A firm that lends prosthetic feet to limb clinics needs a passive, energy-storing prosthetic foot. Active wearers try one for days or months, then it goes to the next wearer. The feet get heavy users, wet shoes and frequent refitting. Between loans, staff must see the load-bearing structure on the outer side, from toes to ankle, without dismantling anything. Clinicians show wearers the same view. The clinic must be able to choose among three heel firmnesses with the foot still on the leg.

This order is for the left foot. A right foot will follow and should share the metal parts.

The maker moulds plastics and foam and machines metal. It has no autoclave, and its assembly bench seats two people.

| Need | Target or limit |
|---|---|
| Volume; works cost | 5,000 a year; €180 |
| Wearer | Up to 160 kg; each step peaks at 1.2 times body weight, on heel or ball |
| One stumble | 5 kN at the ball |
| Endurance | ISO 22675, 2 million steps |
| Energy stored in a full step | At least 2 J |
| Heel give in a full step, middle firmness | At least 7 mm |
| Shape | 26 cm foot with toes, for an ordinary shoe with a 10 mm heel |
| Adapter face above the heel's underside | At most 55 mm |
| Mass without adapter | At most 550 g |
| Adapter, given | One M10 × 43 cap screw from the sole, 41 N m; tip 23 to 25 mm above the face; base bears to 26 mm ahead of the bolt; ridge needs a keyway 3 wide, 1.5 deep, 47 long |
| Toe-out; twist at the ankle | 7°; 50 N m |
| Surroundings | Rain and sweat |

**Design reasoning**

**Fifty-five millimetres for everything**

A 160 kg wearer at 1.2 times body weight puts 160 × 9.81 × 1.2 = 1,884 N on the heel, then on the ball. I measure from the ankle bolt. In a 26 cm foot the ball lies about 122 mm ahead of it, so each step brings 230 N m to the ankle, and the 5 kN stumble brings 610 N m.

The height decides the layout. A C-shaped spring that folds back under the ankle would store the most. But at 55 mm, a 13 mm attachment and 20 mm of heel cushion leave 22 mm, and two leaves of 10 mm leave a 2 mm gap to work in. So I use one leaf, a shallow S that runs from the heel under the ankle and down to the toes. The stack is then 23 mm of cushion, 10.8 mm of leaf and 13 mm of seat: 47 mm.

Carbon-epoxy suits the leaf. In spring steel at 500 MPa, the 188 N m where the leaf leaves its support needs √(6 × 188,000 / (60 × 500)) = 6.1 mm. Scaled from the carbon leaf's 88 cm³, that is about 390 g against 137 g, and the foot would pass 700 g. There is no autoclave here, so a composites moulder supplies the leaf trimmed and drilled.

The leaf is 218 mm long and 60 mm wide, flaring to 70 just ahead of the ball. It thins from 10.8 mm at the root to 3.6 mm at the tip, so that the stress stays fairly even. A step at the ball gives 1,884 × 77 = 145 N m at 45 mm ahead of the bolt, where the leaf is 8.55 mm thick: about 200 MPa there and 260 at the worst spot, against a strength of 1,100. A stumble gives about 530 and 660.

**Keeping plastic out of the bolt's grip**

At 41 N m an M10 bolt pulls about 41 / (0.2 × 0.01) = 20 kN. Something must fill the space between leaf and adapter, hold the leaf's root and reach forward over the arch as a stop. I call it the keel. All in nylon, it would creep under the bolt and the joint would slacken. All in 7075 aluminium, it would weigh about 40 g more, which the mass limit allows. But a 130 mm piece with curved faces above and below is a lot of milling, and the cost aim speaks against it. So a compact aluminium block carries the bolt load from adapter to leaf, and a glass-filled nylon keel is injection moulded round it. At 5,000 a year the tool pays.

The block's face stands 1.2 mm proud of the nylon, so the adapter touches only metal. In a stumble, 5 kN × 96 mm = 480 N m tries to tip the joint about the face's front edge, and the bolt resists with 20 kN × 26 mm = 520 N m. That leaves only 8%, less than the scatter of a torqued bolt, so the face may open for a moment in a stumble. That asks 480 / 26 = 18.5 kN of the bolt, and the levering of the leaf below asks up to 23 kN. Even a class 8.8 M10 has a proof load of about 34 kN, so the bolt holds. Friction carries 20 kN × 0.15 × 15 mm = 45 N m of twist, and the keyway's flanks take the other 5. Two keyways cross at 7° to either side, so the block also serves the right foot.

Below the leaf, a turned steel bolt seat spreads the load. Its 37 mm flange presses the laminate with about 34 MPa. Its neck goes up through the leaf and stops 1.5 mm short of the block's counterbore floor, so the clamp stays on the laminate even if the leaf comes out a little thin. The head sinks into the neck. That leaves a 19 mm grip and puts the bolt's tip 24 mm above the face. A glass ply on each face of the root keeps wet carbon off the metal faces, and epoxy seals the bore.

At the front the leaf levers on a land of nylon under 4 mm thick, backed by a shelf of the block. Past the land, the keel's underside runs on straight and then curves away on a 20 mm radius, so the leaf never bends over an edge. Further forward the gap opens to about 10 mm under the nose. A hard stop there would knock, so I fill the gap with a foam wedge that stiffens as it is squeezed. Elastic sealant fills the thin rear end of the gap, where foam would not run.

**A foot you can see into**

The outer foot could be a separate shell, as many are. With two people at the bench I prefer one pour of self-skinning urethane round the finished core: it makes toes, sole, ankle wall and wedge together, with no bonding or fitting. The price is that worn foam can't be renewed by itself, and the leaf's screws are buried.

For inspection, the upper outer quarter is left open. Cutting it out by hand would cost labour and expose raw foam, so a block in the mould forms it and its faces get a skin. It shows the outer part of the leaf's top, most of its outer edge ahead of the bolt, and the keel's side. The wedge stays, since the spring needs it.

For heel firmness, three complete feet would triple the firm's stock. Instead, a D-shaped plug of the same urethane is pressed into the sole without glue, behind the 21 mm hole for the bolt's head and key. A notch beside it lets the fitter hook it out while the foot stays on the leg. Density alone sets its grade, so one mould makes all three.

The leaf's thin tip could work through the sole like a blade, so a piece of aramid cloth is bonded under it and reaches 1.5 mm past its edge.

**Putting it together**

The keel is moulded round the block. The leaf goes on from below, over a bead of sealant, then the bolt seat with epoxy. Two M5 screws behind the bolt, where the leaf hardly bends, keep it square while the foot bolt is out. The guard is bonded on, the foam is poured, and the heel plug goes in last. The clinic fits the adapter and its bolt. There are no cables, motors or bearings.

**Against the brief**

- Height: met, 47 mm against 55. Length 260 mm and heel 10 mm: met.
- Mass: met. With the foam at 0.35 g/cm³ the pieces add up to about 490 g, which is under the limit of 550 g but over my own aim of 453 g.
- Adapter's bearing and keyway, toe-out, and metal parts shared with a right foot: met, by the figures above. Each keyway is 3 mm wide, 1.5 deep and 47 long.
- Bolt tip: met. It stands at 24 mm, midway between the limits. A leaf 0.3 mm too thick and a bolt 0.5 mm short leave 24 - 0.3 - 0.5 = 23.2 mm, and the opposite errors give 24.8. From 23.5 mm, the same two could together bring it just under 23.
- Twist: to be tested. Friction and keyway carry the 50 N m at the adapter. Between block and leaf, friction again gives about 45 N m and has only the two screws to help it, in holes 0.5 mm oversize, so the leaf can slip a little before they bear. Those holes must be drawn as a close fit before release.
- View of the structure: partly met. The leaf's underside, its inner part and its bore stay hidden. Under the keel's nose, where the leaf works hardest, the foam wedge leaves only a narrow strip of its top in view. So the opening's floor lies within 2 mm of the leaf's underside there, and plies parting at its outer edge can be seen, except in those last 2 mm. A floor 3 mm below the leaf's top would hide more than half of that edge. The buyer has still to say whether this view is enough for the check between loans; if not, the wedge and the opening must be reshaped.
- Three heel firmnesses, changed on the leg: met, with plugs of 35, 50 and 65 Shore A.
- Heel give: to be tested. I estimate 9 mm with the middle plug.
- Energy: to be tested. With an estimated 3.3 mm at the ball, ½ × 1,884 × 3.3 gives 3.1 J. A leaf stiff enough for 160 kg gives light wearers little.
- Every step, and ISO 22675: to be tested. I estimate 31 MPa in the keel's worst notch, and moist PA6-GF30 bears about 35 at every step. Full load at the leaf's very tip would exceed that, but by toe-off the load has fallen.
- Stumble: missed. The weak spot is shear between the plies beside the bore. The land and bolt, 22 mm apart, put 5 × 100 / 22 = 23 kN through 38 × 10.8 mm: 55 MPa on average and about 83 at the peak, against 75. As the leaf bends it rolls forward on the keel, which lengthens the 22 mm and should bring the average down to about 46. The flange also squeezes the plies together there, which helps, but I would test that first. The 23 kN also exceeds the bolt's 20 kN of preload, so the leaf may lift off the block for a moment. Even 46 MPa on average means 69 at the peak, too close to 75 for a part that keeps the wearer upright. The land must reach 30 mm ahead of the bolt, where 5 × 92 / 30 = 15 kN gives a peak of about 56 MPa, and the shelf far enough past it to back the leaf as it rolls; the shelf's own bending has to be worked out again. The same 5 kN at the very tip, 40 mm ahead of a 3.6 mm section, gives over 1,300 MPa and would break the leaf. Someone who trips onto the toes would then fall. Even with the longer land, that load puts 5 × 138 / 30 = 23 kN beside the bore again, so the leaf must be made stronger both there and toward its tip, and the head's room deepened by whatever thickness that adds at the bore. The stronger leaf and the longer land both cost energy, so the 3.1 J must be estimated afresh. The leaf's added plies and the new shape of the keel's nose have to be worked out together. The model that follows still lacks these two changes and the close-fitting screw holes, and it can't be released until all three are drawn in.
- Rain and sweat: to be tested. Skinned foam, glass plies, anodising and sealed joints serve it.
- Volume: to be tested. 5,000 a year is about 20 feet a working day, and the foam's cycle has still to be timed.
- Cost: not costed. The bought leaf's price, the other pieces and the bench time must be added up against the €180 before release. The moulded keel, the single pour and the small milled block serve it.

design.py (build123d, millimetres) builds the pieces and their assembly, and ends with product, the parts list, where each made piece names the folder of its shop programs. Its other words: bodies: what moves as one, the first standing still; joins: how the copies of a body hold; joints: a tree, each at 0 in the pose drawn; rocks: how it rocks; order: each copy with the way it comes from, and how far; show: about six seconds of the product at work; flexes: a piece that bends as the hinge; part_of: the larger machine; in_place: wound, tied or threaded where it sits; limbs: a latch, tab or flap that bends as part of its piece; carries: the load of its use; yearly: how many are made in a year; spec: the ratings, loads, sizes and flows of such a product.

FILE: design.py
"""Low-profile energy-storing prosthetic foot: left, 26 cm, 10 mm heel, with its outer side opened for display."""
import math
from functools import cache

from build123d import *


# The pieces are drawn as the foot stands in a shoe: Z is the foot bolt's axis, the ball is at z = 0, the toes point to -X.
heel_height, build_height = 10, 47
seat_z = heel_height + build_height
table_lean, table_drop = 4.5, 7

# Foot plate: the leaf spring. Its top is an S of two arcs; plies are dropped from its underside, so that it is evenly stressed
plate_top = 44
ply_t, root_plies, tip_plies = 0.15, 70, 24  # toe grade 7; the underside lies in the foam
glass_plies = 2  # one on each face of the root, so that wet carbon touches neither aluminium nor zinc
taper_plies = [(-45, 57), (-68, 48), (-92, 42), (-114, 32)]  # x, plies
taper_ends = (-19, -128)  # the underside is flat behind the first, for the bolt seat, and ahead of the second, for the toe guard
plate_root_t = (root_plies + glass_plies) * ply_t
plate_under = plate_top - plate_root_t
plate_tip, plate_flat = -168, -12.5  # its top is flat behind plate_flat
plate_rear, plate_rear_w = 50, 35  # it runs back over the whole heel insert
plate_w, plate_ball_w = 60, 70
plate_waist = (-92, -4)  # the sides are parallel between these
plate_corners = (250, 60, 10)  # radii at both ends of the waist, and at the rear
arch_r, ball_r = 125, 128
plate_slope, toe_spring = 26, 1.5  # degrees: down through the arch, and up at the tip
plate_edge_r = 2
plate_bore, screw_hole = 22, 5.5
laminate_density = 1.55  # g/cm3

# Toe guard: keeps the plate's edge from cutting through the sole
guard_t, guard_l, guard_margin, guard_corner = 2, 42, 1.5, 4
guard_r = plate_ball_w / 2 + guard_margin

# Keel: nylon, moulded round the adapter seat
keel_nose, keel_shoulder, keel_tail = -73, 9, 57
keel_w, tail_w = 52, 18
keel_corners = (17, 50, 4)  # radii at the nose, the shoulder and the tail
keel_edge_r, keel_draft, pocket_draft = 0.8, 1, 0.5
pad_x, pad_d, pad_h, pad_inset = 3.5, 59, 1.2, 1.2  # the adapter seat's face, which stands proud of the keel
keel_top = seat_z - pad_h
nose_root, tail_root = -22, 46  # the plate lies against the keel between these
nose_top = [(-30, keel_top), (-40, 54.5), (-49, 51.5), (-58, 47.5), (-66, 44.5), (-78, 43)]
nose_under = [(-35, 43.8), (-43, 43.1), (-53, 41.3), (-63, 39.5), (-72, 39.6), (-78, 41)]
roll_l, run_out_r, run_out_angle = 4.5, 20, 12  # under load the plate rolls onto a tangent, which ends in an arc, so that the spring bends over no edge
tail_under, tail_root_r = [(tail_root + 0.5, 50), (keel_tail + 2, 51.5)], 3.5  # the tail's short end, behind the plate
scoop_y, scoop_h = 11, 16
scoop = [(-71, 3, 44.5), (-66, 7, 43), (-58, 14, 43.5), (-50, 17.5, 45), (-42, 18.5, 47), (-35.5, 18, 48.5), (-31.5, 15.5, 49.7), (-30, 10, 51.5)]  # x, width, floor
deck_t, keel_wall, end_wall, rib_t, pocket_r, root_r = 3, 3, 2, 2.5, 1.2, 0.8
deck_under = keel_top - deck_t
# A groove cores each of the nose's ribs, and short, shallow ones lead the foam to the wedge's thin tip; all run out ahead of the nose's root
groove_w, groove_pitch, groove_r = 3.9, 7.2, 3
rib_places, rib_roof = (-3, 0, 3), [(-61.5, 38.5), (-58, 42), (-47, 46), (-31.5, 51.5), (-27.5, 42.5)]  # across in pitches; x, z
feed_places, feed_roof = (-2, -1, 1, 2), [(-52, 40.8), (-42, 44.2), (-34, 45.6), (-29, 42.5)]

# Adapter seat: one block of aluminium from the adapter's face down to the plate, so that the foot bolt clamps no nylon.
# The spring levers on its shelf, through a land of nylon 4 thick that also ties the nose's underside to the keel's rails
shelf_front, shelf_corner, shelf_under = -28, 3, 47.5
hub_front, hub_corner = -17, 16  # the part that stands on the plate
seat_rear, seat_rear_corner, rail_t = 31, 6, 4.5  # the keel's rails run along both its sides
toe_out, slot_l, slot_w, slot_depth = 7, 47, 3, 1.5  # keyways for the ridge of a single-bolt pyramid adapter
slot_open, notch_l, notch_w, notch_r = 31, 19, 4, 1.2
bolt_bore, lead_in, pad_chamfer = 10.5, 0.4, 0.3
pilot_depth = 3.5  # a counterbore of the plate's bore takes the bolt seat's neck
dowel_circle, dowel_angle, dowel_d, dowel_depth = 44, 30, 6, 4  # two holes, which locate it in the keel's mould and the core in the foam's
dowel_spots = [(s * dowel_circle / 2 * math.cos(math.radians(dowel_angle)), s * dowel_circle / 2 * math.sin(math.radians(dowel_angle))) for s in (-1, 1)]

# Two screws behind the bolt, where the plate hardly bends, clock the plate and hold it while the foot bolt is out
screw_x, screw_y = 25, 7.5
screw_spots = [(screw_x, -screw_y), (screw_x, screw_y)]
screw_d, screw_pitch, screw_l, screw_head_d, screw_head_h, screw_key = 5, 0.8, 18, 9.5, 2.75, 3  # ISO 7380
tap_depth, tap_drill_depth = 9, 10.5

# Bolt seat, for the ISO 4762 M10 x 43 foot bolt at 41 N m, which the fitter puts in with the adapter.
# Its neck stops short of the counterbore's floor, so all of the bolt's 20 kN pass through flange, plate and adapter seat, however thick the plate comes out
flange_d, flange_t, seat_chamfer = 37, 5, 0.5
head_room_d, head_room_r, bolt_grip = 16.5, 0.4, 19  # the bolt's head is sunk in the neck, and its tip stands 24 mm above the adapter seat
neck_play, neck_gap, neck_r = 0.2, 1.5, 0.8  # round the neck, over its end, and at its root
neck_d, neck_l = plate_bore - neck_play, plate_root_t + pilot_depth - neck_gap
head_room_depth = seat_z - bolt_grip - plate_under + flange_t

# The foot's outside. Its sections fan out round the front of the ankle
form_rows = [
    # instep x, z; sole or heel x, z; outer y, inner y; widest line; fullness above, below; ridge, arch, sweep
    (-181, 13.5, -181, 10.5, -37, 26, 0.5, 2.6, 4.5, 0, 0, 7),
    (-180, 17.5, -180, 7.5, -39, 31, 0.45, 2.6, 4.5, 2, 2, 7),
    (-177, 23.5, -177, 4.5, -41, 36, 0.35, 2.6, 4.5, 4, 4, 7),
    (-171, 28, -171, 2.5, -42.5, 39, 0.3, 2.5, 4.5, 7, 7, 6),
    (-162, 31, -162, 1.5, -43.5, 42, 0.3, 2.5, 4.5, 8, 8, 5),
    (-150, 33, -150, 1, -44, 44, 0.28, 2.4, 4.5, 9, 9, 3),
    (-137, 36.5, -137, 0.5, -45, 45, 0.27, 2.3, 4.7, 9, 9, 1),
    (-122, 44, -122, 0, -46, 45, 0.26, 2.3, 5, 9, 6, 0),
    (-106, 56, -104, 0, -45, 43, 0.26, 2.4, 5.2, 9, 4, 0),
    (-91, 66, -83, 0.5, -43, 40, 0.3, 2.4, 5.2, 9, 4, 0),
    (-79, 72, -58, 4, -40, 37.5, 0.35, 2.5, 3.8, 9, 10, 0),
    (-70.5, 76.5, -29, 10, -37.5, 36, 0.4, 2.7, 3.4, 9, 9, 0),
    (-65, 80, 2, 11, -35.5, 35, 0.4, 2.8, 3.3, 9, 6, 0),
    (-61.5, 83, 32, heel_height, -34.5, 34.5, 0.4, 2.9, 3.6, 8, 1, 0),
    (-59, 85.5, 54, 15, -34, 34.5, 0.4, 3, 3.6, 8, 1, 0),
    (-57.5, 87.5, 62, 36, -33.5, 34.5, 0.45, 3, 2.6, 7, 3, 0),
    (-56, 89.5, 60.5, 58, -32, 34, 0.5, 3, 2.1, 7, 3, 0),
    (-55, 91.5, 56.5, 76, -31.5, 33.5, 0.5, 3, 2.2, 7, 3, 0),
    (-54, 94, 54, 91, -31.5, 33, 0.5, 3, 2.2, 7, 3, 0),
]
toes = [
    # middle y; tip x, z; fullness on top; rows of x, width, underside, top. The little toe is the foot's own corner.
    (25.5, -198, 18, 3.4, [(-190, 23, 5, 23), (-182, 25, 4, 23), (-173, 25, 4, 23), (-164, 23, 5.5, 22.5), (-154, 17, 8, 21)]),
    (4.5, -197.5, 15, 2.8, [(-190, 18, 6, 21), (-184, 20, 5, 24), (-177, 21, 5, 25.5), (-170, 20, 6, 26.5), (-162, 15, 8, 24)]),
    (-13, -192.5, 14, 2.8, [(-185, 17, 5, 18.5), (-179, 19, 4.5, 19.5), (-173, 19, 5, 20), (-167, 18, 6, 20), (-161, 14, 7.5, 19)]),
    (-27, -186.5, 13, 2.8, [(-180, 14, 5, 17), (-175, 15.5, 4.5, 17.5), (-169, 15.5, 4.5, 18), (-164, 14.5, 5.5, 18), (-158, 11, 7, 17)]),
]
widest_line = [(-240, 12.5), (-188, 12.5), (-176, 10), (-118, 10), (-100, 13), (-60, 23), (-20, 31), (20, 33), (100, 36)]  # the mould's seam
nails, nail_depth = [(14, 15), (8, 10)], 0.6  # length and width, on the two inner toes
recess = [(38, -75.5, 42, 27.3, 7), (65, -73.5, 44, 27.8, 5), (76.5, -51, 45, 28, 2.8), (96, -50, 46.5, 28.4, 2.6)]  # z, front, rear, half width, fullness in front
lug_ramp = [(53, 38, 10), (63, 39, 10), (76, 44, 4.5)]  # z, front, inner side
lug_nick, lug_nick_x = [(-13, 55), (-1, 55), (-7.5, 61)], (36, 42)  # y, z of the V at the lug's foot, and its ends
knob_at, knob_w, knob_h, knob_r = (41, -3, 80), 20, 11, 4.5
access_d = 21  # passes the foot bolt's head and its key

# Foot and heel insert are self-skinning microcellular urethane; the charge in the mould sets its density, in g/cm3
foot_density = 0.35  # 45 Shore A and 2.5 MPa
insert_density = 0.4  # the medium insert, 50 Shore A; the soft one is 0.32 and 35 Shore A, the firm one 0.5 and 65

# Display window: an upright wall along the foot, and a floor that follows the plate and falls away outside it.
# Under the keel's nose the floor lies close above the plate's underside, so that plies parting at the edge show
window_y, window_skew, window_top = -5, 2.5, 110
window_wall = Plane((0, window_y, 0), z_dir=Vector(0, -1, 0).rotate(Axis.Z, -window_skew))
window_floor = [(-205, 12.5), (-172, 14.1), (-145, 14.4), (-120, 16.1), (-98, 17), (-78, 21.3), (-58, 28.4), (-40, 33.4), (-20, 35), (-4, 38),
                (8, 43), (15, 46.3), (23, 48.5), (35, 50.4), (47, 51.8), (55, 53.8), (59, 60), (61, 70)]
bevel_y, bevel_angle, bevel_r = -33, 24, 18
wedge_inset = 4.5  # the keel's nose overhangs the front of the wedge under it
wedge_tip = -31  # between the rails the wedge ends 0.8 thick; behind it an elastic sealant fills the gap that the plate rolls into

# Heel insert: a D, flat toward the toes, so that it goes in one way only
cushion_x, cushion_l, cushion_w, cushion_top, cushion_r, cushion_corner = 33, 33, 40, 26, 3, 4
cushion_squeeze = 0.6  # a side: it is pressed in without glue
finger_x, finger_y, finger_d, finger_top, finger_r = 30, 19, 14, 19, 5  # a notch beside it, to hook it out by

# Motion, all of it elastic
ball_x = -122  # where the floor pushes as the heel rises
flex_x, flex_z, flex_angle = -90, 21, 12  # 22 mm at the toes, with 2.2 kN at the plate's tip; the plate's bending is taken about one line ahead of the keel's nose
heel_flex_x, heel_flex_z = -40, 42  # the whole heel is squeezed, taken as a swing about a line over the arch
heel_angle, strike_angle = 8, 6  # 13 mm at its back with the soft insert, and 10 with the medium one; the foot rolls back by as much
rocker_x, rocker_r, rocker_angle = -69, 580, 12  # the arc of the sole from the ball to the toes


def section(xt, zt, xb, zb, y0, y1, widest, upper, lower, ridge=0, arch=0, sweep=0, count=32):
    """A closed superellipse from (xb, zb) to (xt, zt), y0 to y1 wide.
    Ridge shifts its top inward, arch shifts its underside outward, and sweep swings its inner side forward."""
    points = []
    for k in range(count):
        across, along = math.sin(math.tau * k / count), -math.cos(math.tau * k / count)
        n, shift, share = (upper, ridge, 1 - widest) if along > 0 else (lower, arch, widest)
        r = (abs(across) ** n + abs(along) ** n) ** (-1 / n)
        across, along = across * r, along * r
        y = (y0 + y1) / 2 + across * (y1 - y0) / 2 + shift * along * (1 - across**2)
        rise = widest + along * share
        points.append(Vector(xb + (xt - xb) * rise - y * math.tan(math.radians(sweep)), y, zb + (zt - zb) * rise))
    return Wire([Edge.make_spline(points, periodic=True, parameters=list(range(count + 1)))])


def eased(rows, steps=3):
    """The rows, with more between them on a smooth curve: a loft through few and uneven sections bulges."""
    padded, out = [rows[0], *rows, rows[-1]], []
    for four in zip(padded, padded[1:], padded[2:], padded[3:]):
        for t in (k / steps for k in range(steps)):
            out.append([b + t * (c - a + t * (2 * a - 5 * b + 4 * c - e + t * (3 * (b - c) + e - a))) / 2 for a, b, c, e in zip(*four)])
    return [*out, rows[-1]]


def top_rim(part):
    """The edges round the faces that look up."""
    edges = [edge for face in part.faces() if face.normal_at().Z > 0.5 for edge in face.edges()]
    return [edge for edge in edges if sum(edge.is_same(other) for other in edges) == 1]


def keel_plan(grow=0):
    """The keel's outline: a blunt nose, straight sides and a tapered tail."""
    side = [(keel_nose, keel_w / 2), (keel_shoulder, keel_w / 2), (keel_tail, tail_w / 2)]
    with BuildSketch() as plan:
        Polygon(*((x, -y) for x, y in side), *reversed(side), align=None)
        for (x, _), r in zip(side, keel_corners):
            fillet(plan.vertices().filter_by_position(Axis.X, x - 0.01, x + 0.01), r)
        if grow:
            offset(amount=grow)
    return plan.sketch


def keel_sides():
    """The keel's outline drawn up with its draft, well past its top and its underside."""
    reach = 20
    with BuildPart() as sides:
        extrude(Pos(0, 0, plate_top - reach) * keel_plan(reach * math.tan(math.radians(keel_draft))), amount=2 * reach, taper=keel_draft)
    return sides.part


def over_keel():
    """All that lies over the keel's top, which falls to the nose."""
    with BuildPart() as room:
        with BuildSketch(Plane.XZ):
            with BuildLine():
                Spline(*nose_top, tangents=[(-1, 0), (-1, 0)])
                Polyline(nose_top[-1], (nose_top[-1][0], window_top), (2 * keel_tail, window_top), (2 * keel_tail, keel_top), nose_top[0])
            make_face()
        extrude(amount=keel_w, both=True)
    return room.part


def keel_pockets():
    """Two pockets that core the tail."""
    with BuildSketch() as pockets:
        add(keel_plan(-keel_wall))
        with Locations((seat_rear + keel_wall, 0)):
            Rectangle(tail_root - end_wall - seat_rear - keel_wall, keel_w, align=(Align.MIN, Align.CENTER), mode=Mode.INTERSECT)
            Rectangle(keel_w, rib_t, mode=Mode.SUBTRACT)
        fillet(pockets.vertices(), pocket_r)
    return pockets.sketch


def groove_cores(grow=0):
    """The grooves under the nose."""
    cores, low = [], rib_roof[0][1] - 1
    for places, roof in ((rib_places, rib_roof), (feed_places, feed_roof)):
        with BuildPart() as core:
            with BuildSketch(Plane.XZ.shift_origin((0, 0, grow))):
                with BuildLine():
                    FilletPolyline(*roof, radius=groove_r)
                    Polyline(roof[-1], (roof[-1][0], low), (roof[0][0], low), roof[0])
                make_face()
            extrude(amount=keel_w, both=True)
            with BuildSketch(Plane.XY.offset(low)):
                with Locations(*((0, k * groove_pitch) for k in places)):
                    Rectangle(-2 * keel_nose, groove_w + 2 * grow)
            extrude(amount=seat_z - low, taper=pocket_draft, mode=Mode.INTERSECT)
        cores += core.solids()
    return cores


def keel_underside():
    """From the side: down the tail, along the plate, and off it round the run-out to the nose."""
    with BuildLine() as line:
        FilletPolyline(*reversed(tail_under), (tail_root, plate_top), radius=tail_root_r)
        Line((tail_root, plate_top), (plate_flat, plate_top))
        land = JernArc((plate_flat, plate_top), (-1, 0), arch_r, math.degrees(math.asin((plate_flat - nose_root) / arch_r)))
        roll = PolarLine(land @ 1, roll_l, direction=land % 1)
        run_out = JernArc(roll @ 1, roll % 1, run_out_r, -run_out_angle)
        Spline(run_out @ 1, *nose_under, tangents=[run_out % 1, Vector(nose_under[-1]) - Vector(nose_under[-2])])
    return Wire(line.edges())


def over_plate():
    """All that lies over the keel's underside."""
    with BuildPart() as room:
        with BuildSketch(Plane.XZ):
            with BuildLine():
                add(keel_underside())
                Polyline(tail_under[-1], (tail_under[-1][0], seat_z), (nose_under[-1][0], seat_z), nose_under[-1])
            make_face()
        extrude(amount=keel_w, both=True)
    return room.part


def seat_plan(front, corner):
    """The adapter seat's outline between the keel's rails."""
    with BuildSketch() as plan:
        add(keel_plan(-rail_t))
        with Locations((front, 0)):
            Rectangle(seat_rear - front, keel_w, align=(Align.MIN, Align.CENTER), mode=Mode.INTERSECT)
        fillet(plan.vertices().group_by(Axis.X)[0], corner)
        fillet(plan.vertices().group_by(Axis.X)[-1], seat_rear_corner)
    return plan.sketch


def pad_plan():
    """The face that the adapter stands on: a round, clipped by the keel's sides."""
    with BuildSketch() as plan:
        with Locations((pad_x, 0)):
            Circle(pad_d / 2)
        add(keel_plan(-pad_inset), mode=Mode.INTERSECT)
    return plan.sketch


@cache
def seat_blank():
    """The adapter seat's outside: pad, shelf and hub."""
    with BuildPart() as seat:
        extrude(Pos(0, 0, shelf_under) * seat_plan(shelf_front, shelf_corner), amount=keel_top - shelf_under, dir=(0, 0, 1))
        # The keel's deck covers the shelf's corners, outside the round
        with BuildSketch(Plane.XY.offset(deck_under)):
            Rectangle(2 * keel_tail, keel_w)
            add(pad_plan(), mode=Mode.SUBTRACT)
        extrude(amount=deck_t, mode=Mode.SUBTRACT)
        extrude(Pos(0, 0, keel_top) * pad_plan(), amount=pad_h, dir=(0, 0, 1))
        extrude(Pos(0, 0, plate_top) * seat_plan(hub_front, hub_corner), amount=shelf_under - plate_top, dir=(0, 0, 1))
    return seat.part


@cache
def make_adapter_seat():
    with BuildPart() as seat:
        add(seat_blank())
        chamfer(seat.edges().group_by(Axis.Z)[-1], pad_chamfer)
        # The bolt's bore and the dowel holes
        with Locations((0, 0, seat_z)):
            CounterSinkHole(bolt_bore / 2, bolt_bore / 2 + lead_in, counter_sink_angle=90)
            with Locations(*dowel_spots):
                CounterSinkHole(dowel_d / 2, dowel_d / 2 + lead_in, dowel_depth, counter_sink_angle=90)
        # Keyways for a left and a right foot, opened where they merge, and the cross notch
        with BuildSketch(Plane.XY.offset(seat_z)):
            for angle in (-toe_out, toe_out):
                SlotOverall(slot_l, slot_w, rotation=angle)
            SlotOverall(slot_open, slot_w)
            RectangleRounded(notch_w, notch_l, notch_r)
        extrude(amount=-slot_depth, mode=Mode.SUBTRACT)
        # From below: the counterbore for the bolt seat's neck, and the tapped holes
        with Locations(Location((0, 0, plate_top), (180, 0, 0))):
            Hole(plate_bore / 2, pilot_depth)
            with Locations(*screw_spots):
                Hole(screw_d / 2, tap_depth)
                Hole((screw_d - screw_pitch) / 2, tap_drill_depth)
        chamfer([edge for wire in seat.faces().sort_by(Axis.Z)[0].inner_wires() for edge in wire.edges()], lead_in)
    return seat.part


@cache
def keel_blank():
    """The keel's outside, and the grooves that the foam runs into."""
    with BuildPart() as keel:
        add(keel_sides())
        add(over_plate(), mode=Mode.INTERSECT)
        add(over_keel(), mode=Mode.SUBTRACT)
        fillet(top_rim(keel.part), keel_edge_r)
        add(groove_cores(), mode=Mode.SUBTRACT)
    return keel.part


@cache
def keel_moulding():
    """The keel as its mould shapes it."""
    with BuildPart() as keel:
        add(keel_blank())
        # The adapter seat's hub comes through the underside
        extrude(seat_plan(hub_front, hub_corner), amount=plate_top, dir=(0, 0, 1), mode=Mode.SUBTRACT)
        extrude(Pos(0, 0, plate_top) * keel_pockets(), amount=deck_under - plate_top, dir=(0, 0, 1), taper=pocket_draft, mode=Mode.SUBTRACT)
        fillet(keel.faces().filter_by(Plane.XY).filter_by_position(Axis.Z, deck_under - 0.01, deck_under + 0.01).edges(), root_r)
        # Two scoops leave three ribs on the nose
        with Locations((0, -scoop_y), (0, scoop_y)):
            add(Solid.make_loft([section(x, floor + scoop_h, x, floor, -w / 2, w / 2, 0.65, 2, 3.5, count=24) for x, w, floor in eased(scoop)]), mode=Mode.SUBTRACT)
    return keel.part


@cache
def make_keel():
    with BuildPart() as keel:
        add(keel_moulding())
        add(seat_blank(), mode=Mode.SUBTRACT)
    return keel.part


@cache
def plate_line():
    """The plate's top, from the side: flat under the keel, down through the arch, and up a little to beyond the tip."""
    with BuildLine() as line:
        flat = Line((plate_rear + 5, plate_top), (plate_flat, plate_top))
        down = JernArc(flat @ 1, flat % 1, arch_r, plate_slope)
        up = JernArc(down @ 1, down % 1, ball_r, -plate_slope - toe_spring)
        PolarLine(up @ 1, plate_ball_w, direction=up % 1)
    return Wire(line.edges())


def under_plies(x, plies):
    """The point that lies so many plies under the plate's top at x."""
    top = plate_line().edges().filter_by(lambda edge: edge.bounding_box().min.X <= x <= edge.bounding_box().max.X)[0]
    spot = top.find_intersection_points(Axis((x, 0, 0), (0, 1, 0)))[0]
    along = top.tangent_at(spot)
    return spot + Vector(-along.Y, along.X) * plies * ply_t


def plate_underside():
    """From the side: flat under the bolt, through the taper, and flat again to beyond the tip."""
    toe_way = plate_line() % 1
    with BuildLine() as line:
        flat = Line((plate_rear + 5, plate_under), (taper_ends[0], plate_under))
        taper = Spline(flat @ 1, *(under_plies(*row) for row in taper_plies), under_plies(taper_ends[1], tip_plies), tangents=[flat % 1, toe_way])
        PolarLine(taper @ 1, plate_ball_w, direction=toe_way)
    return Wire(line.edges())


def plate_plan():
    """The plate's outline: a round tip, a waist, and a taper under the heel."""
    r = plate_ball_w / 2
    flare = math.atan2(r - plate_w / 2, plate_waist[0] - plate_tip - r)
    side = [(plate_tip + r + r * math.sin(flare), r * math.cos(flare)), *((x, plate_w / 2) for x in plate_waist), (plate_rear, plate_rear_w / 2)]
    with BuildSketch() as plan:
        with BuildLine():
            TangentArc(side[0], (side[0][0], -side[0][1]), tangent=Vector(side[0]) - Vector(side[1]))
            Polyline(*side, *((x, -y) for x, y in reversed(side)))
        make_face()
        for (x, _), corner in zip(side[1:], plate_corners):
            fillet(plan.vertices().filter_by_position(Axis.X, x - 0.01, x + 0.01), corner)
    return plan.sketch


@cache
def plate_blank():
    """The cured laminate, trimmed to its outline, before it is drilled."""
    top, under = plate_line(), plate_underside()
    with BuildPart() as plate:
        with BuildSketch(Plane.XZ):
            with BuildLine():
                add([top, under])
                Line(top @ 0, under @ 0)
                Line(top @ 1, under @ 1)
            make_face()
        extrude(amount=plate_ball_w, both=True)
        extrude(plate_plan(), amount=seat_z, dir=(0, 0, 1), mode=Mode.INTERSECT)
        fillet(top_rim(plate.part), plate_edge_r)
    return plate.part


@cache
def make_foot_plate():
    with BuildPart() as plate:
        add(plate_blank())
        with Locations(Location((0, 0, plate_under), (180, 0, 0))):
            CounterSinkHole(plate_bore / 2, plate_bore / 2 + neck_r, counter_sink_angle=90)
        with Locations((0, 0, plate_top)):
            with Locations(*screw_spots):
                Hole(screw_hole / 2)
    return plate.part


@cache
def make_toe_guard():
    with BuildPart() as guard:
        with BuildSketch() as outline:
            with BuildLine():
                Polyline((guard_r, guard_r), (guard_l, guard_r), (guard_l, -guard_r), (guard_r, -guard_r))
                ThreePointArc((guard_r, -guard_r), (0, 0), (guard_r, guard_r))
            make_face()
            fillet(outline.vertices().group_by(Axis.X)[-1], guard_corner)
        extrude(amount=guard_t, dir=(0, 0, 1))
    return guard.part


@cache
def make_bolt_seat():
    bore, room, neck, flange, floor, c = bolt_bore / 2, head_room_d / 2, neck_d / 2, flange_d / 2, head_room_depth - flange_t, seat_chamfer
    with BuildPart() as seat:
        with BuildSketch(Plane.XZ) as profile:
            Polygon((room + c, -flange_t), (flange - c, -flange_t), (flange, c - flange_t), (flange, -c), (flange - c, 0), (neck, 0), (neck, neck_l - c), (neck - c, neck_l),
                    (bore, neck_l), (bore, floor + c), (bore + c, floor), (room, floor), (room, c - flange_t), align=None)
            for corner, r in (((neck, 0), neck_r), ((room, floor), head_room_r)):
                fillet(profile.vertices().sort_by_distance(corner)[0], r)
        revolve(axis=Axis.Z)
    return seat.part


@cache
def make_plate_screw():
    r, head, flat = screw_d / 2, screw_head_d / 2, 0.38 * screw_d
    with BuildPart() as screw:
        with BuildSketch(Plane.XZ):
            with BuildLine():
                Polyline((flat, screw_head_h), (0, screw_head_h), (0, -screw_l), (flat, -screw_l), (r, r - flat - screw_l), (r, 0), (head, 0), (head, 0.4))
                RadiusArc((head, 0.4), (flat, screw_head_h), -1.1 * screw_d)
            make_face()
        revolve(axis=Axis.Z)
        with BuildSketch(Plane.XY.offset(screw_head_h)):
            RegularPolygon(screw_key / 2, 6, major_radius=False)
        extrude(amount=-0.7 * screw_key, mode=Mode.SUBTRACT)
    return screw.part


# Where the small pieces lie on the plate
plate_end = plate_underside() @ 1
guard_z = plate_end.Y - (plate_tip - plate_end.X) * math.tan(math.radians(toe_spring))
guard_place = Location((plate_tip, 0, guard_z), (0, toe_spring, 0)) * Location((-guard_margin, 0, -guard_t))
seat_place = Location((0, 0, plate_under))
screw_places = [Location((x, y, plate_under), (180, 0, 0)) for x, y in screw_spots]


def toe(y, tip_x, tip_z, fullness, rows):
    """A toe: a blunt dome at its tip, and its root sunk into the foot."""
    x, w, under, top = rows[0]
    dome = [(tip_x + (x - tip_x) * along, w * f, tip_z - (tip_z - under) * f**1.3, tip_z + (top - tip_z) * f) for along, f in ((0, 0.25), (0.1, 0.55), (0.4, 0.82))]
    return Solid.make_loft([section(x, top, x, under, y - w / 2, y + w / 2, 0.55, fullness, 2.7, count=20) for x, w, under, top in eased(dome + rows)])


@cache
def foot_form():
    """The whole foot, with its toes and nails."""
    with BuildPart() as form:
        add(Solid.make_loft([section(*row) for row in form_rows]))
        add([toe(*sizes) for sizes in toes])
        for sizes, (length, width) in zip(toes, nails):
            y, tip_x, tip_z = sizes[:3]
            with BuildPart(mode=Mode.SUBTRACT):
                with BuildSketch(Plane.XY.offset(tip_z)):
                    with Locations((tip_x + 2, y)):
                        RectangleRounded(length, width, width / 3, align=(Align.MIN, Align.CENTER))
                extrude(amount=length)
                add(Pos(0, 0, -nail_depth) * toe(*sizes), mode=Mode.SUBTRACT)
    return form.part


def window_path():
    """The way of the window's floor across the foot: level, and in a blend beyond the plate's outer edge it falls away."""
    edge = Vector(0, bevel_y, 0)
    with BuildLine() as path:
        FilletPolyline((0, keel_w, 0), edge, edge + Vector(0, -keel_w / 2, 0).rotate(Axis.X, bevel_angle), radius=bevel_r)
    return Wire(path.edges())


@cache
def window():
    """The display window. The soft wedge between the keel's nose and the plate stays: it is the spring's overload stop."""
    with BuildSketch(Plane.XZ.offset(-keel_w)) as profile:
        with BuildLine():
            Spline(*window_floor)
            Polyline(window_floor[-1], (window_floor[-1][0], window_top), (window_floor[0][0], window_top), window_floor[0])
        make_face()
    with BuildPart() as room:
        sweep(profile.sketch, window_path(), normal=(0, 1, 0))
        split(bisect_by=window_wall)
        with BuildPart(mode=Mode.SUBTRACT):
            add(Pos(wedge_inset, 0) * keel_sides())
            split(bisect_by=Plane.YZ.offset(nose_root), keep=Keep.BOTTOM)
            add(Pos(0, 0, -2 * keel_edge_r) * over_keel(), mode=Mode.SUBTRACT)
    return room.part


def recess_loft(rows, grow=0):
    """Ovals about the bolt that reach further forward, and squarer, over the keel's nose."""
    return Solid.make_loft([section(front - grow, z, rear + grow, z, -w - grow, w + grow, rear / (rear - front), n, 2.2, count=40) for z, front, rear, w, n in rows], ruled=True)


@cache
def ankle_recess():
    """The room over the keel, with the lug on its rear wall. Its floor is level with the keel's top."""
    with BuildPart() as room:
        add(recess_loft(recess))
        add(over_keel(), mode=Mode.INTERSECT)
        with BuildPart(mode=Mode.SUBTRACT) as lug:
            with Locations(knob_at):
                Box(keel_tail - knob_at[0], knob_w, knob_h, align=(Align.MIN, Align.CENTER, Align.CENTER))
            fillet(lug.edges(), knob_r)
            for z, front, side in lug_ramp:
                with BuildSketch(Plane.XY.offset(z)):
                    Polygon((front, -knob_w), (keel_tail + 1, -knob_w), (keel_tail + 1, side), (front, side), align=None)
            loft(ruled=True)
        with BuildSketch(Plane.YZ.offset(lug_nick_x[0])):
            Polygon(*lug_nick, align=None)
        extrude(amount=lug_nick_x[1] - lug_nick_x[0])
    return room.part


def heel_plug(grow=0):
    """The heel insert's upright body, and the recess that takes it."""
    front, rear, r = cushion_x - cushion_l / 2 - grow, cushion_x + cushion_l / 2 + grow, cushion_w / 2 + grow
    with BuildPart() as plug:
        with BuildSketch(Plane.XY.offset(cushion_top)) as outline:
            with BuildLine():
                Polyline((rear - r, r), (front, r), (front, -r), (rear - r, -r))
                ThreePointArc((rear - r, -r), (rear, 0), (rear - r, r))
            make_face()
            fillet(outline.vertices().group_by(Axis.X)[0], cushion_corner + grow)
        extrude(amount=cushion_top, dir=(0, 0, -1))
        fillet(plug.edges().group_by(Axis.Z)[-1], cushion_r)
    return plug.part


def sole_openings():
    """The heel insert's recess with its finger notch, and the way to the foot bolt."""
    with BuildPart() as openings:
        with BuildSketch():
            with Locations((finger_x, finger_y)):
                Circle(finger_d / 2)
        extrude(amount=finger_top)
        fillet(openings.edges().group_by(Axis.Z)[-1], finger_r)
        add(heel_plug())
        with BuildSketch():
            Circle(access_d / 2)
        extrude(amount=plate_top)
    return openings.part


@cache
def foam_outside():
    """The faces of the foam that lie in the open."""
    with BuildPart() as foot:
        add(foot_form())
        for room in (ankle_recess(), window(), sole_openings()):
            add(room, mode=Mode.SUBTRACT)
    return foot.part


def land_seal():
    """The sealant between the plate and the keel's land."""
    with BuildPart() as seal:
        with Locations((wedge_tip, 0, plate_top)):
            Box(hub_front - wedge_tip, keel_w - 2 * rail_t, deck_t, align=(Align.MIN, Align.CENTER, Align.MAX))
    return seal.part


def core_parts():
    """The keel and plate as the foam finds them."""
    return [keel_blank(), seat_blank(), land_seal(), plate_blank(), guard_place * make_toe_guard(), seat_place * make_bolt_seat(), *(place * make_plate_screw() for place in screw_places)]


@cache
def make_foam_foot():
    with BuildPart() as foam:
        add(foam_outside())
        for part in core_parts():
            add(part, mode=Mode.SUBTRACT)
    return foam.solids().sort_by(SortBy.VOLUME)[-1]


@cache
def make_heel_insert():
    with BuildPart() as insert:
        add(heel_plug(cushion_squeeze))
        add(foot_form(), mode=Mode.INTERSECT)
    return insert.part


stance = Location((0, 0, -table_drop), (0, table_lean, 0))

if __name__ == "__main__":
    assembly = Compound(children=[
        stance * make_foam_foot(),  # Foam foot-1
        stance * make_keel(),  # Keel-1
        stance * make_adapter_seat(),  # Adapter seat-1
        stance * make_foot_plate(),  # Foot plate-1
        stance * guard_place * make_toe_guard(),  # Toe guard-1
        stance * seat_place * make_bolt_seat(),  # Bolt seat-1
        *[stance * place * make_plate_screw() for place in screw_places],  # Plate screw
        stance * make_heel_insert(),  # Heel insert-1
    ])


def placed(x, y, z):
    return list((stance * Location((x, y, z))).position)


leg_axis = Vector(0, 0, 1).rotate(Axis.Y, table_lean)
below = list(-leg_axis)
user_kg, step_peak = 160, 1.2
step_load = round(step_peak * user_kg * 9.81)

# The foot is passive: the wearer's weight works it, and it has no drives, cables or boards.
product = {
    "name": "Low-profile energy-storing prosthetic foot, left, 26 cm",
    "yearly": 5000,
    "part_of": "lower-limb prosthesis",
    "pieces": {
        # Microcellular urethane, 175 g, in one pour that forms its own skin. A full step squeezes the heel by about 9 of its 23 mm
        "Foam foot": {"folder": "foam_foot", "material": "foam", "finish": "#eec599 plastic"},
        # The same urethane, charged to the middle one of its three densities
        "Heel insert": {"folder": "heel_insert", "material": "foam", "finish": "#eec599 plastic"},
        # The plate is stiff enough to spare the nose: a full step at the ball puts 15 MPa into its root and 31 into the worst notch, a 5 kN stumble 82.
        "Keel": {"folder": "keel", "material": "PA6-GF30", "finish": "#202124 plastic"},
        # A step puts 62 MPa on the front of its face, and a stumble 170. Friction holds 45 N m of twist, and the keyway's flanks 120 more
        "Adapter seat": {"folder": "adapter_seat", "material": "aluminium 7075-T6", "finish": "#47424a anodised",
                         "threads": [{"male": False, "d": screw_d, "pitch": screw_pitch, "from": [x, y, plate_top], "to": [x, y, plate_top + tap_depth]} for x, y in screw_spots]},
        # Laid up, cured, trimmed and drilled to these sizes by a composites moulder, as it needs an autoclave: 180 C at 0.6 MPa for 90 minutes.
        # Carbon and toughened epoxy prepreg, 58% fibre: two woven plies on each face, and between them unidirectional ones, every sixth crosswise,
        # which are dropped toward the tip. 100 GPa, 1100 MPa, and 75 MPa in shear between the plies. A full step at the ball takes 260 MPa and 19 of mean shear,
        # a 5 kN stumble 660 and 46 at the ball, or 870 and 56 under the toe guard; the shear peaks beside the bore, where the flange squeezes the plies together
        "Foot plate": {"bought": "carbon-epoxy laminate leaf spring, autoclaved to drawing, 100 GPa, 1100 MPa", "material": "carbon fibre laminate",
                       "finish": "#7c7d6e plastic", "grams": round(make_foot_plate().volume * laminate_density / 1000)},
        # Aramid cloth
        "Toe guard": {"folder": "toe_guard", "material": "fabric", "finish": "#8b8690 plastic"},
        # Tempered to 34 HRC, in black zinc flake
        "Bolt seat": {"folder": "bolt_seat", "material": "alloy steel 42CrMo4", "finish": "blackened steel"},
        # With threadlocker, which also keeps water out of the aluminium's threads
        "Plate screw": {"bought": f"ISO7380 M{screw_d}x{screw_l}", "finish": "stainless steel"},
    },
    "bodies": {"foot": ["Keel-1", "Adapter seat-1", "Foot plate-1", "Foam foot-1"], "toe": ["Toe guard-1"], "heel": ["Heel insert-1"]},
    "joins": [
        ["Keel-1", "Adapter seat-1", "overmould"],
        # Epoxy seals the plate's bore and keeps the bolt seat in until the foam is poured; in use the foot bolt holds it
        ["Bolt seat-1", "Foot plate-1", "glue"],
        # The foam bonds to the guard as well
        ["Toe guard-1", "Foot plate-1", "glue"],
        *(["Foam foot-1", part, "overmould"] for part in ("Keel-1", "Foot plate-1", "Bolt seat-1", "Plate screw-1", "Plate screw-2")),
        # The fitter hooks it out by the notch to change its grade
        ["Heel insert-1", "Foam foot-1", "press"],
    ],
    # Neither has a pin: the plate bends, and the heel's foam is squeezed together with its insert
    "joints": [
        {"name": "plate", "type": "hinge", "on": "foot", "moves": "toe", "at": placed(flex_x, 0, flex_z), "axis": [0, 1, 0], "range": [0, flex_angle], "flexes": "Foot plate-1"},
        {"name": "heel", "type": "hinge", "on": "foot", "moves": "heel", "at": placed(heel_flex_x, 0, heel_flex_z), "axis": [0, -1, 0], "range": [0, heel_angle], "flexes": "Foam foot-1"},
    ],
    # The forefoot's foam is bonded to the plate and bends with it, in a smooth curve from the keel forward
    "limbs": [
        {"name": "forefoot", "of": "Foam foot-1", "box": [[-210, -60, -5], [flex_x, 60, 100]], "at": [flex_x, 0, flex_z], "axis": [0, 1, 0], "range": [0, flex_angle]},
    ],
    # Forward the foot rolls on its sole; backward it sinks onto its squeezed heel. It also tilts a few degrees sideways in its sole
    "rocks": {"axis": [0, 1, 0], "centre": [rocker_x, 0, rocker_r], "range": [-rocker_angle, heel_angle]},
    "order": [
        {"put": ["Adapter seat-1"]},
        {"put": ["Keel-1"], "from": below, "travel": 20},  # moulded round it
        {"put": ["Foot plate-1"], "from": below, "travel": 30},
        {"put": ["Bolt seat-1"], "from": below, "travel": 30},
        {"put": ["Plate screw-1", "Plate screw-2"], "from": below, "travel": 30},
        {"put": ["Toe guard-1"], "from": below, "travel": 20},
        {"put": ["Foam foot-1"], "in_place": "poured"},
        {"put": ["Heel insert-1"], "from": below, "travel": 35},
    ],
    "show": [
        {"move": {"rock": strike_angle, "heel": strike_angle}, "seconds": 1},
        {"move": {"rock": 0, "heel": 0}, "seconds": 1},
        {"move": {"rock": -rocker_angle, "plate": flex_angle, "forefoot": flex_angle}, "seconds": 1.8},
        {"move": {"plate": 0, "forefoot": 0}, "seconds": 0.8},
        {"move": {"rock": 0}, "seconds": 1.4},
    ],
    "carries": [{"on": ["Adapter seat-1"], "newtons": step_load}],
    "spec": {
        "grams": 453,
        "loads": [
            {"on": "Foot plate-1", "newtons": step_load, "way": list(leg_axis), "at": placed(ball_x, 0, guard_z)},  # the floor, as the heel rises
            {"on": "Heel insert-1", "newtons": step_load, "way": list(leg_axis), "at": placed(cushion_x, 0, heel_height)},  # the floor, at heel strike
        ],
    },
}
